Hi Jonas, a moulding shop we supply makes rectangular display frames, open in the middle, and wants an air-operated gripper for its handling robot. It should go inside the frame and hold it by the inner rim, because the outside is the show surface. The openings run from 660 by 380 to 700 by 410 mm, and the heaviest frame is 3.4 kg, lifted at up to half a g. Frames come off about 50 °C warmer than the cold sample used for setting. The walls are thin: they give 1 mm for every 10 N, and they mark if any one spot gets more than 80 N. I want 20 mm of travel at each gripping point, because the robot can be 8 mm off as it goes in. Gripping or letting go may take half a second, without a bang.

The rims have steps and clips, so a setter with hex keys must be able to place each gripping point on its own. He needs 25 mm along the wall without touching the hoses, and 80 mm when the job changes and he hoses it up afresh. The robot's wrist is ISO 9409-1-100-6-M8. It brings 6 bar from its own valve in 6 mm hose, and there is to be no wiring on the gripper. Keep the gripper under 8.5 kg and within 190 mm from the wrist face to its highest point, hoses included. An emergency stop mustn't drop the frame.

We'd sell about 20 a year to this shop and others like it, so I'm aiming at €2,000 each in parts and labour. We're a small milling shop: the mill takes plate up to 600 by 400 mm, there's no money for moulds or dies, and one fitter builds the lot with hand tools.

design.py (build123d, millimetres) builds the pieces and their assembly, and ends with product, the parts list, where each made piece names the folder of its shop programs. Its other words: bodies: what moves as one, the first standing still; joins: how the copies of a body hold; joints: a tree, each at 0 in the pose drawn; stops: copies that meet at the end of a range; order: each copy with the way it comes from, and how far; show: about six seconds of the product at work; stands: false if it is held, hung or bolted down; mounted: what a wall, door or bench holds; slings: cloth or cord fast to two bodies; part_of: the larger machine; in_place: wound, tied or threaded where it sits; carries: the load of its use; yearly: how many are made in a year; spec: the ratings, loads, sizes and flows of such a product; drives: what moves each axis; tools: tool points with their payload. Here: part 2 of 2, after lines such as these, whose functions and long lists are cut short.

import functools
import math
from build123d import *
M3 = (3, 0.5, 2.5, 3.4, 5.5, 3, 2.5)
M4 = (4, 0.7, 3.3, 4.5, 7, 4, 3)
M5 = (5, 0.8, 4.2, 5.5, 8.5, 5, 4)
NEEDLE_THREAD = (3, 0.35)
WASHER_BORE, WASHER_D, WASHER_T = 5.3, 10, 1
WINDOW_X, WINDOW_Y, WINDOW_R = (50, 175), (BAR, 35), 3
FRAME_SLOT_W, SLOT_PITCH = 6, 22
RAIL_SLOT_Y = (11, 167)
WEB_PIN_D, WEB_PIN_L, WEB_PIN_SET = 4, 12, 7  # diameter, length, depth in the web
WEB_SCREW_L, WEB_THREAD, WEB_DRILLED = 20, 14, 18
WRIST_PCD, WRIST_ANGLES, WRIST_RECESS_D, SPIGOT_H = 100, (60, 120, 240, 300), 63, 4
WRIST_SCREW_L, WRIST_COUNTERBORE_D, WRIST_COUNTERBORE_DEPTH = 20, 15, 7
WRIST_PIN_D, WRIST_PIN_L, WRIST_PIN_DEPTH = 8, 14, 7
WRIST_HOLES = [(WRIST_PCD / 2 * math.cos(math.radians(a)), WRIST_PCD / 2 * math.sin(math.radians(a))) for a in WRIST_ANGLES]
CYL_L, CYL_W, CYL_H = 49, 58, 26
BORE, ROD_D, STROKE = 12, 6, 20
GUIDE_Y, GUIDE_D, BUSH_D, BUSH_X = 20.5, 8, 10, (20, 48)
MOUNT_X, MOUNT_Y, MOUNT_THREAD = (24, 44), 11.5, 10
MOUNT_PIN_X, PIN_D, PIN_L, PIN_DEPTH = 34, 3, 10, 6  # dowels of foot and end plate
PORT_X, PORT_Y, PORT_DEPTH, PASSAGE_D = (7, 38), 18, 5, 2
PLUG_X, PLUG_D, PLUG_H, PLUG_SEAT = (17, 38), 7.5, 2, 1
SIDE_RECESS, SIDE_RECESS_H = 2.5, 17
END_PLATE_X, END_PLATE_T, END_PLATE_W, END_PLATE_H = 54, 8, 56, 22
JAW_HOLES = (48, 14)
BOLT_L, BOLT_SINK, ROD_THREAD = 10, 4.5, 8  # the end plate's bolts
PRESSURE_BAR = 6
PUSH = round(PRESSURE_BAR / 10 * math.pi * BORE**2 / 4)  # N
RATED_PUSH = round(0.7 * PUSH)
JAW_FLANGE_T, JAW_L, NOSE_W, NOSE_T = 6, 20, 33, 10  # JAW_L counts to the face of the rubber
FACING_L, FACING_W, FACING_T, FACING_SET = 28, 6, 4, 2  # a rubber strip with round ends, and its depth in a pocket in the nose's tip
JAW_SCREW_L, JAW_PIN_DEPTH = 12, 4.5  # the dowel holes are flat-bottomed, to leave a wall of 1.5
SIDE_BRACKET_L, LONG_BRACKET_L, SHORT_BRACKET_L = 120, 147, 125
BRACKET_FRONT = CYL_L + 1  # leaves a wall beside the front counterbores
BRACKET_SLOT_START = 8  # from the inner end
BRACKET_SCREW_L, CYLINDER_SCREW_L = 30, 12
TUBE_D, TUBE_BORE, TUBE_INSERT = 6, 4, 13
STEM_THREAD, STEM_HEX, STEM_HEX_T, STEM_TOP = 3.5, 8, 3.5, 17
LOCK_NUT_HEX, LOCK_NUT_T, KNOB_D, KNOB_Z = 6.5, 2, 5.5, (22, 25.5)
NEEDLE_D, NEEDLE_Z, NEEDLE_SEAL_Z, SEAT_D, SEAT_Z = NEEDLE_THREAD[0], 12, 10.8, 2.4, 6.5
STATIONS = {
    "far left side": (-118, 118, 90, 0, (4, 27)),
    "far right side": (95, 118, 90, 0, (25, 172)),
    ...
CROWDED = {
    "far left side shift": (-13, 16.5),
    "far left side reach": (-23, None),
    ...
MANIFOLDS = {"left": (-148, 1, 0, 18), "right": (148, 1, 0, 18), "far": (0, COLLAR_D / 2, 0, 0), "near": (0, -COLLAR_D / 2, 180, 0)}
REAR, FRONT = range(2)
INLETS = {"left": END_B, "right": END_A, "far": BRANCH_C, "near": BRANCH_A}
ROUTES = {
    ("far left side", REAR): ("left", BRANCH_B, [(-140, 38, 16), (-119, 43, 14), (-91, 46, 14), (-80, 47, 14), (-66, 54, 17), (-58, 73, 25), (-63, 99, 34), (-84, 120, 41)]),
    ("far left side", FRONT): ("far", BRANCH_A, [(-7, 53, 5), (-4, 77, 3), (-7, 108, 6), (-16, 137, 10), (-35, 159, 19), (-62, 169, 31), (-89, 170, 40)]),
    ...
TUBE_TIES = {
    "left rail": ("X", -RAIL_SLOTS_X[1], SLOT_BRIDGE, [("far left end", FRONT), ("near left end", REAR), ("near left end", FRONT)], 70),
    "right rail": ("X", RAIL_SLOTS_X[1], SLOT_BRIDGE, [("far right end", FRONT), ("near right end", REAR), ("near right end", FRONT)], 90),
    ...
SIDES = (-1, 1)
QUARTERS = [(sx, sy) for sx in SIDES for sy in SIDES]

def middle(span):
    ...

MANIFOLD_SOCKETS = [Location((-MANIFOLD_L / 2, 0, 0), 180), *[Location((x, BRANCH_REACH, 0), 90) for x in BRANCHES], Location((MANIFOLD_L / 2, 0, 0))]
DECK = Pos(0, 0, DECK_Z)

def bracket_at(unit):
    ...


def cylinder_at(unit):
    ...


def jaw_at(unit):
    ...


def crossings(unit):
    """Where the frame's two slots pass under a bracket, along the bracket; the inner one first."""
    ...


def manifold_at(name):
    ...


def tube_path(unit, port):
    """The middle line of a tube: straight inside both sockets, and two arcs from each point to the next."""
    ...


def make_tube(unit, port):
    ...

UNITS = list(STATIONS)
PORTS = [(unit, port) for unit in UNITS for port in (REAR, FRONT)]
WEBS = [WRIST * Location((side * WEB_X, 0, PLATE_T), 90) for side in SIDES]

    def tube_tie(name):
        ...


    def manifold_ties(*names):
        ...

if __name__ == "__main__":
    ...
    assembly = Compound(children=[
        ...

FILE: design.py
        DECK * make_tube("near left side", FRONT),  # Tube near left side front-1
        DECK * make_tube("near right side", REAR),  # Tube near right side rear-1
        DECK * make_tube("near right side", FRONT),  # Tube near right side front-1
        DECK * make_tube("far left end", REAR),  # Tube far left end rear-1
        DECK * make_tube("far left end", FRONT),  # Tube far left end front-1
        DECK * make_tube("near left end", REAR),  # Tube near left end rear-1
        DECK * make_tube("near left end", FRONT),  # Tube near left end front-1
        DECK * make_tube("far right end", REAR),  # Tube far right end rear-1
        DECK * make_tube("far right end", FRONT),  # Tube far right end front-1
        DECK * make_tube("near right end", REAR),  # Tube near right end rear-1
        DECK * make_tube("near right end", FRONT),  # Tube near right end front-1
        *manifold_ties("left"),  # Tie left manifold
        *manifold_ties("right"),  # Tie right manifold
        *manifold_ties("far", "near"),  # Tie middle manifolds
        tube_tie("left rail"),  # Tie left rail-1
        tube_tie("right rail"),  # Tie right rail-1
        tube_tie("left bar"),  # Tie left bar-1
        tube_tie("right bar"),  # Tie right bar-1
        tube_tie("left window"),  # Tie left window-1
        tube_tie("far corner"),  # Tie far corner-1
        tube_tie("near rail"),  # Tie near rail-1
        tube_tie("far bar"),  # Tie far bar-1
        tube_tie("near bar"),  # Tie near bar-1
        tube_tie("near bundle"),  # Tie near bundle-1
    ])

# The parts of each bought unit: count in one unit, material, finish and grams
CYLINDER = "guided air cylinder MGPM12-20, 12 mm bore, 20 mm stroke, 10 bar"
CYLINDER_FIXED = {
    "Cylinder body": (1, "aluminium 6063-T6", "aluminium", 128),
    "Guide bush": (2, "sintered bronze", "bronze", 5),
    "Rear cover": (1, "aluminium 6061-T6", "aluminium", 1.3),
    "Rod collar": (1, "aluminium 6061-T6", "aluminium", 1.8),
    "Rod bush": (1, "sintered bronze", "bronze", 0.6),
    "Rod seal": (1, "rubber NBR", "black rubber", 0.1),
    "Cover seal": (2, "rubber NBR", "black rubber", 0.1),
    "Retaining ring": (2, "spring steel", "blackened steel", 0.5),
    "Port plug": (2, "steel C45", "blackened steel", 0.8),
}
CYLINDER_MOVING = {
    "Piston": (1, "aluminium 6061-T6", "aluminium", 1.5),
    "Piston seal": (1, "rubber NBR", "black rubber", 0.2),
    "Piston magnet": (1, "bonded ferrite", "dark grey plastic", 0.7),
    "Piston rod": (1, "stainless steel 304", "chrome", 9.5),
    "Bumper": (2, "TPU", "#e0d8b8 plastic", 0.1),
    "Guide rod": (2, "steel C45", "chrome", 20),
    "End plate": (1, "mild steel S235", "nickel", 67),
    "Piston rod bolt": (1, "alloy steel 42CrMo4", "nickel", 1),
    "Guide rod bolt": (2, "alloy steel 42CrMo4", "nickel", 2),
}
CONTROLLER = "elbow speed controller SL6-M5, meter-out, push-in for 6 mm tube, 10 bar"
CONTROLLER_PARTS = {
    "Controller stem": (1, "brass C360", "nickel", 4.5),
    "Controller elbow": (1, "PBT-GF30", "#1c1c20 plastic", 1.4),
    "Controller needle": (1, "brass C360", "nickel", 1.7),
    "Controller lock nut": (1, "brass C360", "brass", 0.5),
    "One-way seal": (1, "rubber NBR", "black rubber", 0.03),
    "Stem seal": (2, "rubber NBR", "black rubber", 0.01),
    "Needle seal": (1, "rubber NBR", "black rubber", 0.01),
    "Port seal": (1, "rubber NBR", "black rubber", 0.02),
    "Controller collar": (1, "acetal (POM)", "#1f3cf0 plastic", 0.4),
    "Controller grab ring": (1, "stainless steel 304", "stainless steel", 1.7),
    "Controller seal": (1, "rubber NBR", "black rubber", 0.1),
}
MANIFOLD = "five-way push-in manifold PK6 for 6 mm tube, 10 bar"
MANIFOLD_PARTS = {
    "Manifold body": (1, "PBT-GF30", "#1c1c20 plastic", 12),
    "Manifold collar": (5, *CONTROLLER_PARTS["Controller collar"][1:]),
    "Manifold grab ring": (5, *CONTROLLER_PARTS["Controller grab ring"][1:]),
    "Manifold seal": (5, *CONTROLLER_PARTS["Controller seal"][1:]),
}
WASHER_SCREW = f"socket cap screw M5 x {BRACKET_SCREW_L} with captive plain washer"
WASHER_SCREW_PARTS = {
    "Inner bracket screw": (1, "alloy steel 42CrMo4", "blackened steel", 6),
    "Bracket washer": (1, "steel C45", "zinc steel", 0.4),
}
# What their makers press into the bought units: the part, its count, its seat, and the number of units
PRESSED = [
    ("Guide bush", 2, "Cylinder body", len(UNITS)),
    ("Rod bush", 1, "Rod collar", len(UNITS)),
    ("Bumper", 2, "Piston rod", len(UNITS)),
    ("Controller grab ring", 1, "Controller elbow", len(PORTS)),
    ("Manifold grab ring", 5, "Manifold body", len(MANIFOLDS)),
]
TUBE_GRAMS_PER_MM = 0.019
# An estimate for the full 6 bar, which the robot must see before it lifts: less seal friction a jaw then presses 61 N,
# and eight hold 195 N if the rubber's friction is 0.5 and draft takes 0.1 of it; the 100 N that the trade asks need 0.31
PAYLOAD_KG = 3.4
TUBE_NAMES = {(unit, port): f"Tube {unit} {('rear', 'front')[port]}" for unit, port in PORTS}
MANIFOLD_TIES = {"Tie left manifold": ["left"], "Tie right manifold": ["right"], "Tie middle manifolds": ["far", "near"]}
BRACKET_NAMES = [*(f"Side bracket-{k}" for k in (1, 2, 3, 4)), *(f"Long end bracket-{k}" for k in (1, 2, 3)), "Short end bracket-1"]
BRACKET_LENGTHS = [SIDE_BRACKET_L] * 4 + [LONG_BRACKET_L] * 3 + [SHORT_BRACKET_L]
UNIT_OF_EACH_KIND = ("far left side", "near left end", "near right end")  # a side, a long and a short bracket, each at its furthest out
FROM_ABOVE, FROM_BELOW = [0, 0, 1], [0, 0, -1]


def share(name, index, count):
    """The copies of a piece that belong to one unit."""
    return [f"{name}-{index * count + k + 1}" for k in range(count)]


def parts_of(parts, index):
    return [copy for name, (count, *_) in parts.items() for copy in share(name, index, count)]


def bought(unit, parts):
    return {name: {"bought": unit, "material": material, "finish": finish, "grams": grams} for name, (_, material, finish, grams) in parts.items()}


def thread(size, start, end, male=False):
    return {"male": male, "d": size[0], "pitch": size[1], "from": list(start), "to": list(end)}


def outward(unit):
    return [round(v) for v in Plane(bracket_at(unit)).x_dir]


def settings(k, unit):
    """The two hand settings of a unit: its clamp shifts along the frame's slots, and its bracket reaches out under the screws."""
    x, y, heading, *_ = STATIONS[unit]
    place, slot, across = (x, WINDOW_X, [1, 0, 0]) if heading % 180 else (y, RAIL_SLOT_Y, [0, 1, 0])
    inset, (inner, outer) = MOUNT_Y + FRAME_SLOT_W / 2, crossings(unit)
    shift = sorted(math.copysign(end, place) - place for end in (slot[0] + inset, slot[1] - inset))
    reach = [outer + M5[4] / 2, inner - (BRACKET_FRONT - BRACKET_LENGTHS[k] + BRACKET_SLOT_START)]
    at = list((DECK * bracket_at(unit) * Pos(middle((inner, outer)), 0, 0)).position)
    return [
        {"name": name, "type": "slide", "on": on, "moves": moves, "at": at, "axis": axis, "range": [near or end for near, end in zip(CROWDED.get(name, (None, None)), ends)], "holds_by": pair}
        for name, on, moves, axis, ends, pair in (
            (f"{unit} shift", "frame", f"{unit} clamp", across, shift, [f"Nut plate-{k + 1}", "Frame-1"]),
            (f"{unit} reach", f"{unit} clamp", f"{unit} bracket", outward(unit), reach, [share("Bracket screw", k, 2)[-1], BRACKET_NAMES[k]]),
        )
    ]


def nose_tip(unit):
    """Where the rubber strip bears on the jaw."""
    return list((DECK * jaw_at(unit) * Pos(0, (END_PLATE_H - NOSE_T) / 2, JAW_L - FACING_T)).position)


def air_way(unit, port):
    """From the free socket of a manifold to the room on one side of a piston."""
    manifold = ROUTES[unit, port][0]
    inlet = DECK * manifold_at(manifold) * MANIFOLD_SOCKETS[INLETS[manifold]] * Pos(-TUBE_INSERT, 0, 0)
    room = DECK * cylinder_at(unit) * Rot(X=math.degrees(math.atan2(CYL_H / 2 - PORT_DEPTH, PORT_Y))) * Pos(PORT_X[port], BORE / 2, 0)
    return {"of": "air", "bar": PRESSURE_BAR, "in": list(inlet.position), "out": list(room.position)}


def grab_rings(unit, port):
    """The two rings that hold a tube's ends."""
    manifold, socket, _ = ROUTES[unit, port]
    return share("Manifold grab ring", list(MANIFOLDS).index(manifold), 5)[socket], f"Controller grab ring-{PORTS.index((unit, port)) + 1}"


def unit_group(k, unit):
    """One bracket with its cylinder, jaw and controllers is built aside."""
    return {"group": unit, "steps": [
        {"put": [BRACKET_NAMES[k]]},
        {"put": share("Cylinder dowel", k, 2), "from": FROM_ABOVE, "travel": 15},
        {"put": parts_of(CYLINDER_FIXED | CYLINDER_MOVING, k), "from": FROM_ABOVE, "travel": 15},
        {"put": share("Cylinder screw", k, 4), "from": FROM_BELOW, "travel": 25},
        {"put": share("Jaw dowel", k, 2), "from": outward(unit), "travel": 10},
        {"put": share("Jaw", k, 1), "from": outward(unit), "travel": 10},
        {"put": share("Jaw screw", k, 4), "from": outward(unit), "travel": 30},
        {"put": share("Jaw facing", k, 1), "from": outward(unit), "travel": 10},
        *[{"put": parts_of(CONTROLLER_PARTS, 2 * k + port), "from": FROM_ABOVE, "travel": 35} for port in (REAR, FRONT)],
    ]}


def unit_steps(k, unit):
    """One hand holds a unit on the frame, and the other drives its screws into the nut plate that lies keyed beneath."""
    return [
        {"put": [f"@{unit}"], "from": FROM_ABOVE, "travel": 80},
        *[{"put": parts_of(WASHER_SCREW_PARTS, 2 * k + side), "from": FROM_ABOVE, "travel": 60} for side in range(2)],
        {"put": share("Bracket screw", k, 2), "from": FROM_ABOVE, "travel": 60},
    ]


pieces = {
    "Frame": {"folder": "frame", "material": "aluminium 6061-T6", "finish": "aluminium"},
    "Side bracket": {"folder": "side_bracket", "material": "aluminium 6061-T6", "finish": "aluminium"},
    "Long end bracket": {"folder": "long_end_bracket", "material": "aluminium 6061-T6", "finish": "aluminium"},
    "Short end bracket": {"folder": "short_end_bracket", "material": "aluminium 6061-T6", "finish": "aluminium"},
    "Web": {"folder": "web", "material": "aluminium 6061-T6", "finish": "aluminium"},
    "Robot plate": {"folder": "robot_plate", "material": "aluminium 6061-T6", "finish": "aluminium"},
    "Jaw": {"folder": "jaw", "material": "phenolic laminate", "finish": "#f07f24 plastic"},
    "Nut plate": {"folder": "nut_plate", "material": "aluminium 6061-T6", "finish": "aluminium"},
    "Wrist screw": {"bought": f"ISO4762 M8x{WRIST_SCREW_L}", "finish": "stainless steel", "hosted": True},
    "Wrist dowel": {"bought": f"ISO2338 {WRIST_PIN_D}x{WRIST_PIN_L}"},
    "Frame screw": {"bought": f"ISO4762 M5x{WEB_SCREW_L}", "finish": "stainless steel"},
    "Foot screw": {"bought": f"ISO4762 M5x{WEB_SCREW_L}", "finish": "stainless steel"},
    "Bracket screw": {"bought": f"ISO4762 M5x{BRACKET_SCREW_L}", "finish": "blackened steel"},
    "Cylinder screw": {"bought": f"ISO4762 M5x{CYLINDER_SCREW_L}", "finish": "blackened steel"},
    "Jaw screw": {"bought": f"ISO4762 M4x{JAW_SCREW_L}", "finish": "blackened steel"},
    "Web dowel": {"bought": f"ISO2338 {WEB_PIN_D}x{WEB_PIN_L}"},
    "Cylinder dowel": {"bought": f"ISO2338 {PIN_D}x{PIN_L}"},
    "Jaw dowel": {"bought": f"ISO2338 {PIN_D}x{PIN_L}"},
    "Jaw facing": {"bought": f"NBR rubber strip {FACING_W} x {FACING_T}, 70 Shore A, cut to {FACING_L} mm with round ends", "material": "rubber NBR", "finish": "black rubber", "grams": 0.8},
    **bought(CYLINDER, CYLINDER_FIXED | CYLINDER_MOVING),
    **bought(CONTROLLER, CONTROLLER_PARTS),
    **bought(MANIFOLD, MANIFOLD_PARTS),
    **bought(WASHER_SCREW, WASHER_SCREW_PARTS),
}
pieces["Inner bracket screw"]["threads"] = [thread(M5, (0, 0, -2 * WASHER_T), (0, 0, -BRACKET_SCREW_L), male=True)]
pieces["Cylinder body"]["threads"] = [
    *[thread(M5, (x, side * MOUNT_Y, -CYL_H / 2), (x, side * MOUNT_Y, MOUNT_THREAD - CYL_H / 2)) for x in MOUNT_X for side in SIDES],
    *[thread(M5, (x, PORT_Y, CYL_H / 2), (x, PORT_Y, CYL_H / 2 - PORT_DEPTH)) for x in PORT_X],
    *[thread(M5, (x, CYL_W / 2 - SIDE_RECESS, 0), (x, CYL_W / 2 - SIDE_RECESS - PLUG_SEAT, 0)) for x in PLUG_X],
]
pieces["End plate"]["threads"] = [thread(M4, *[(x, sy * JAW_HOLES[0] / 2, sz * JAW_HOLES[1] / 2) for x in (END_PLATE_X + END_PLATE_T, END_PLATE_X)]) for sy, sz in QUARTERS]
pieces["Port plug"]["threads"] = [thread(M5, (0, 0, 0), (0, 0, -PLUG_SEAT), male=True)]
for rod, size in (("Piston rod", M3), ("Guide rod", M4)):
    pieces[rod]["threads"] = [thread(size, (END_PLATE_X, 0, 0), (END_PLATE_X - ROD_THREAD, 0, 0))]
    pieces[f"{rod} bolt"]["threads"] = [thread(size, (0, 0, 0), (0, 0, -BOLT_L), male=True)]
pieces["Controller stem"]["threads"] = [thread(M5, (0, 0, 0), (0, 0, -STEM_THREAD), male=True), thread(NEEDLE_THREAD, (0, 0, STEM_TOP), (0, 0, NEEDLE_Z))]
pieces["Controller needle"]["threads"] = [thread(NEEDLE_THREAD, (0, 0, KNOB_Z[0]), (0, 0, NEEDLE_Z), male=True)]
pieces["Controller lock nut"]["threads"] = [thread(NEEDLE_THREAD, (0, 0, STEM_TOP + LOCK_NUT_T), (0, 0, STEM_TOP))]
for port, name in TUBE_NAMES.items():
    length = round(tube_path(*port).length)
    pieces[name] = {"bought": f"polyurethane air tube 6 x 4, 10 bar, cut to {length} mm", "material": "TPU", "finish": "#0e0e10 plastic", "flexible": True, "tube": TUBE_D, "grams": round(length * TUBE_GRAMS_PER_MM, 1)}
for name in [*MANIFOLD_TIES, *(f"Tie {name}" for name in TUBE_TIES)]:
    pieces[name] = {"bought": f"nylon cable tie 3 x 150, at the {name[4:]}", "material": "PA6", "finish": "white plastic", "flexible": True, "grams": 0.3}

product = {
    "name": "Eight-jaw pneumatic gripper",
    "yearly": 20,
    "part_of": "handling robot",
    "stands": False,
    "mounted": ["Robot plate-1"],
    "pieces": pieces,
    "bodies": {
        "frame": ["Frame-1"],
        **{f"{unit} clamp": [f"Nut plate-{k + 1}", *(copy for name in ("Bracket screw", *WASHER_SCREW_PARTS) for copy in share(name, k, 2))] for k, unit in enumerate(UNITS)},
        **{
            f"{unit} bracket": [BRACKET_NAMES[k], *share("Cylinder dowel", k, 2), *share("Cylinder screw", k, 4), *parts_of(CYLINDER_FIXED, k), *parts_of(CONTROLLER_PARTS, 2 * k + REAR), *parts_of(CONTROLLER_PARTS, 2 * k + FRONT)]
            for k, unit in enumerate(UNITS)
        },
        **{f"{unit} jaw": [*parts_of(CYLINDER_MOVING, k), *share("Jaw", k, 1), *share("Jaw facing", k, 1), *share("Jaw dowel", k, 2), *share("Jaw screw", k, 4)] for k, unit in enumerate(UNITS)},
    },
    "joins": [
        ["Wrist dowel-1", "Robot plate-1", "press"],
        *[[f"Jaw facing-{k + 1}", f"Jaw-{k + 1}", "press"] for k in range(len(UNITS))],  # and glued
        *[[part, f"{seat}-{k + 1}", "press"] for name, count, seat, units in PRESSED for k in range(units) for part in share(name, k, count)],
        *[[f"{TUBE_NAMES[port]}-1", ring, "press"] for port in PORTS for ring in grab_rings(*port)],  # pushed in, and held by teeth until the collar is pressed
        *[[tie, held, "tie"] for name, manifolds in MANIFOLD_TIES.items() for tie in share(name, 0, 2) for held in ["Frame-1", *(f"Manifold body-{list(MANIFOLDS).index(m) + 1}" for m in manifolds)]],
        *[[f"Tie {name}-1", held, "tie"] for name, (_, _, bar, tubes, _) in TUBE_TIES.items() for held in ["Frame-1"] * bool(bar) + [f"{TUBE_NAMES[tubes[0]]}-1"]],
    ],
    "joints": [
        *[joint for k, unit in enumerate(UNITS) for joint in settings(k, unit)],
        *[
            {"name": unit, "type": "slide", "on": f"{unit} bracket", "moves": f"{unit} jaw", "at": list((DECK * cylinder_at(unit) * Pos(middle(BUSH_X), 0, 0)).position), "axis": outward(unit), "range": [-out, STROKE - out]}
            for unit, (_, _, _, out, _) in STATIONS.items()
        ],
    ],
    "slings": [[f"{name}-1", "frame", f"{unit} bracket"] for (unit, _), name in TUBE_NAMES.items()],
    "stops": [
        {"joint": unit, "at": end - STATIONS[unit][3], "between": [bumper, f"{part}-{k + 1}"]}
        for k, unit in enumerate(UNITS) for end, part, bumper in zip((0, STROKE), ("Rear cover", "Rod collar"), share("Bumper", k, 2))
    ],
    # Supply: air at 6 bar from a 5/2 valve with two 24 V coils on the robot; the tool has no electrics. The valve's port 4 reaches the free
    # inner ends of the left and right manifolds, and through them all rear ports (spread, 68 N a jaw). Its port 2 reaches the free branches
    # of the far and near manifolds, and all front ports (release, 51 N). These four sockets stand open until the robot's tubes, teed at the
    # valve, come up through the window beside each; they are tied to the frame's bar there, so that no pull reaches a manifold. The valve must keep
    # its place without power and have a check valve in its supply, so that a stop drops no work while all hoses hold; a pressure switch on port 4 frees the lift at 6 bar.
    # A burst hose can still drop the work, until piloted check valves at the rear ports lock the air in; they are not in the model yet.
    "drives": [{"joint": unit, "by": [f"Cylinder body-{k + 1}", f"Piston-{k + 1}"], "rated": RATED_PUSH, "peak": PUSH, "speed": 500, "brake": False} for k, unit in enumerate(UNITS)],
    "tools": [{"on": f"Jaw-{k + 1}", "at": nose_tip(unit), "payload_kg": PAYLOAD_KG / len(UNITS)} for k, unit in enumerate(UNITS)],
    "order": [
        *[unit_group(k, unit) for k, unit in enumerate(UNITS)],
        {"group": "adapter", "steps": [
            {"put": ["Robot plate-1"]},
            {"put": ["Wrist dowel-1"], "from": FROM_BELOW, "travel": 15},
            *[step for k in range(len(WEBS)) for step in (
                {"put": share("Web dowel", k, 3)[:2], "from": FROM_ABOVE, "travel": 15},
                {"put": [f"Web-{k + 1}"], "from": FROM_ABOVE, "travel": 15},
                {"put": share("Web dowel", k, 3)[2:], "from": FROM_ABOVE, "travel": 15},
            )],
            {"put": share("Foot screw", 0, 4), "from": FROM_BELOW, "travel": 30},
        ]},
        {"put": share("Nut plate", 0, len(UNITS))},  # laid out on the bench; the frame comes down on their keys and rests on them
        {"put": ["Frame-1"], "from": FROM_ABOVE, "travel": 15},
        *[step for k, unit in reversed(list(enumerate(UNITS))) for step in unit_steps(k, unit)],
        {"put": ["@adapter"], "from": FROM_BELOW, "travel": 30},
        {"put": share("Frame screw", 0, 6), "from": FROM_ABOVE, "travel": 25},
        *[{"put": parts_of(MANIFOLD_PARTS, k), "from": FROM_ABOVE, "travel": 30} for k in range(len(MANIFOLDS))],
        *[{"put": share(name, 0, 2), "in_place": "tied"} for name in MANIFOLD_TIES],
        *[{"put": [f"{name}-1"], "in_place": "threaded"} for name in TUBE_NAMES.values()],
        *[{"put": [f"Tie {name}-1"], "in_place": "tied"} for name in TUBE_TIES],
        *[{"put": [f"Wrist screw-{k + 1}"], "path": [[0, 0, 30], [0, math.copysign(50, y), 0]]} for k, (_, y) in enumerate(WRIST_HOLES)],
    ],
    "show": [
        {"move": {unit: end - STATIONS[unit][3] for unit in UNITS}, "seconds": seconds}
        for end, seconds in ((0, 0.6), (STROKE, 1), (STROKE, 0.8), (0, 1), (STROKE, 1), (STROKE, 0.8), (0, 1))
    ],
    "carries": [{"on": share("Jaw", 0, len(UNITS)), "newtons": round(PAYLOAD_KG * 9.81)}],
    "spec": {
        "grams": 7600,
        "work": [{"drive": unit, "by": "fluid", "out": unit, "travel": STROKE, "newtons": RATED_PUSH, "rated": PUSH} for unit in UNIT_OF_EACH_KIND],
        "mates": [["Robot plate-1", f"PCD {WRIST_PCD}"]],
        "loads": [{"on": f"Jaw-{UNITS.index(unit) + 1}", "newtons": PUSH, "way": [-v for v in outward(unit)], "at": nose_tip(unit)} for unit in UNIT_OF_EACH_KIND],
        "flows": [air_way(unit, port) for unit in ("near left end", "near right end") for port in (REAR, FRONT)],
    },
}
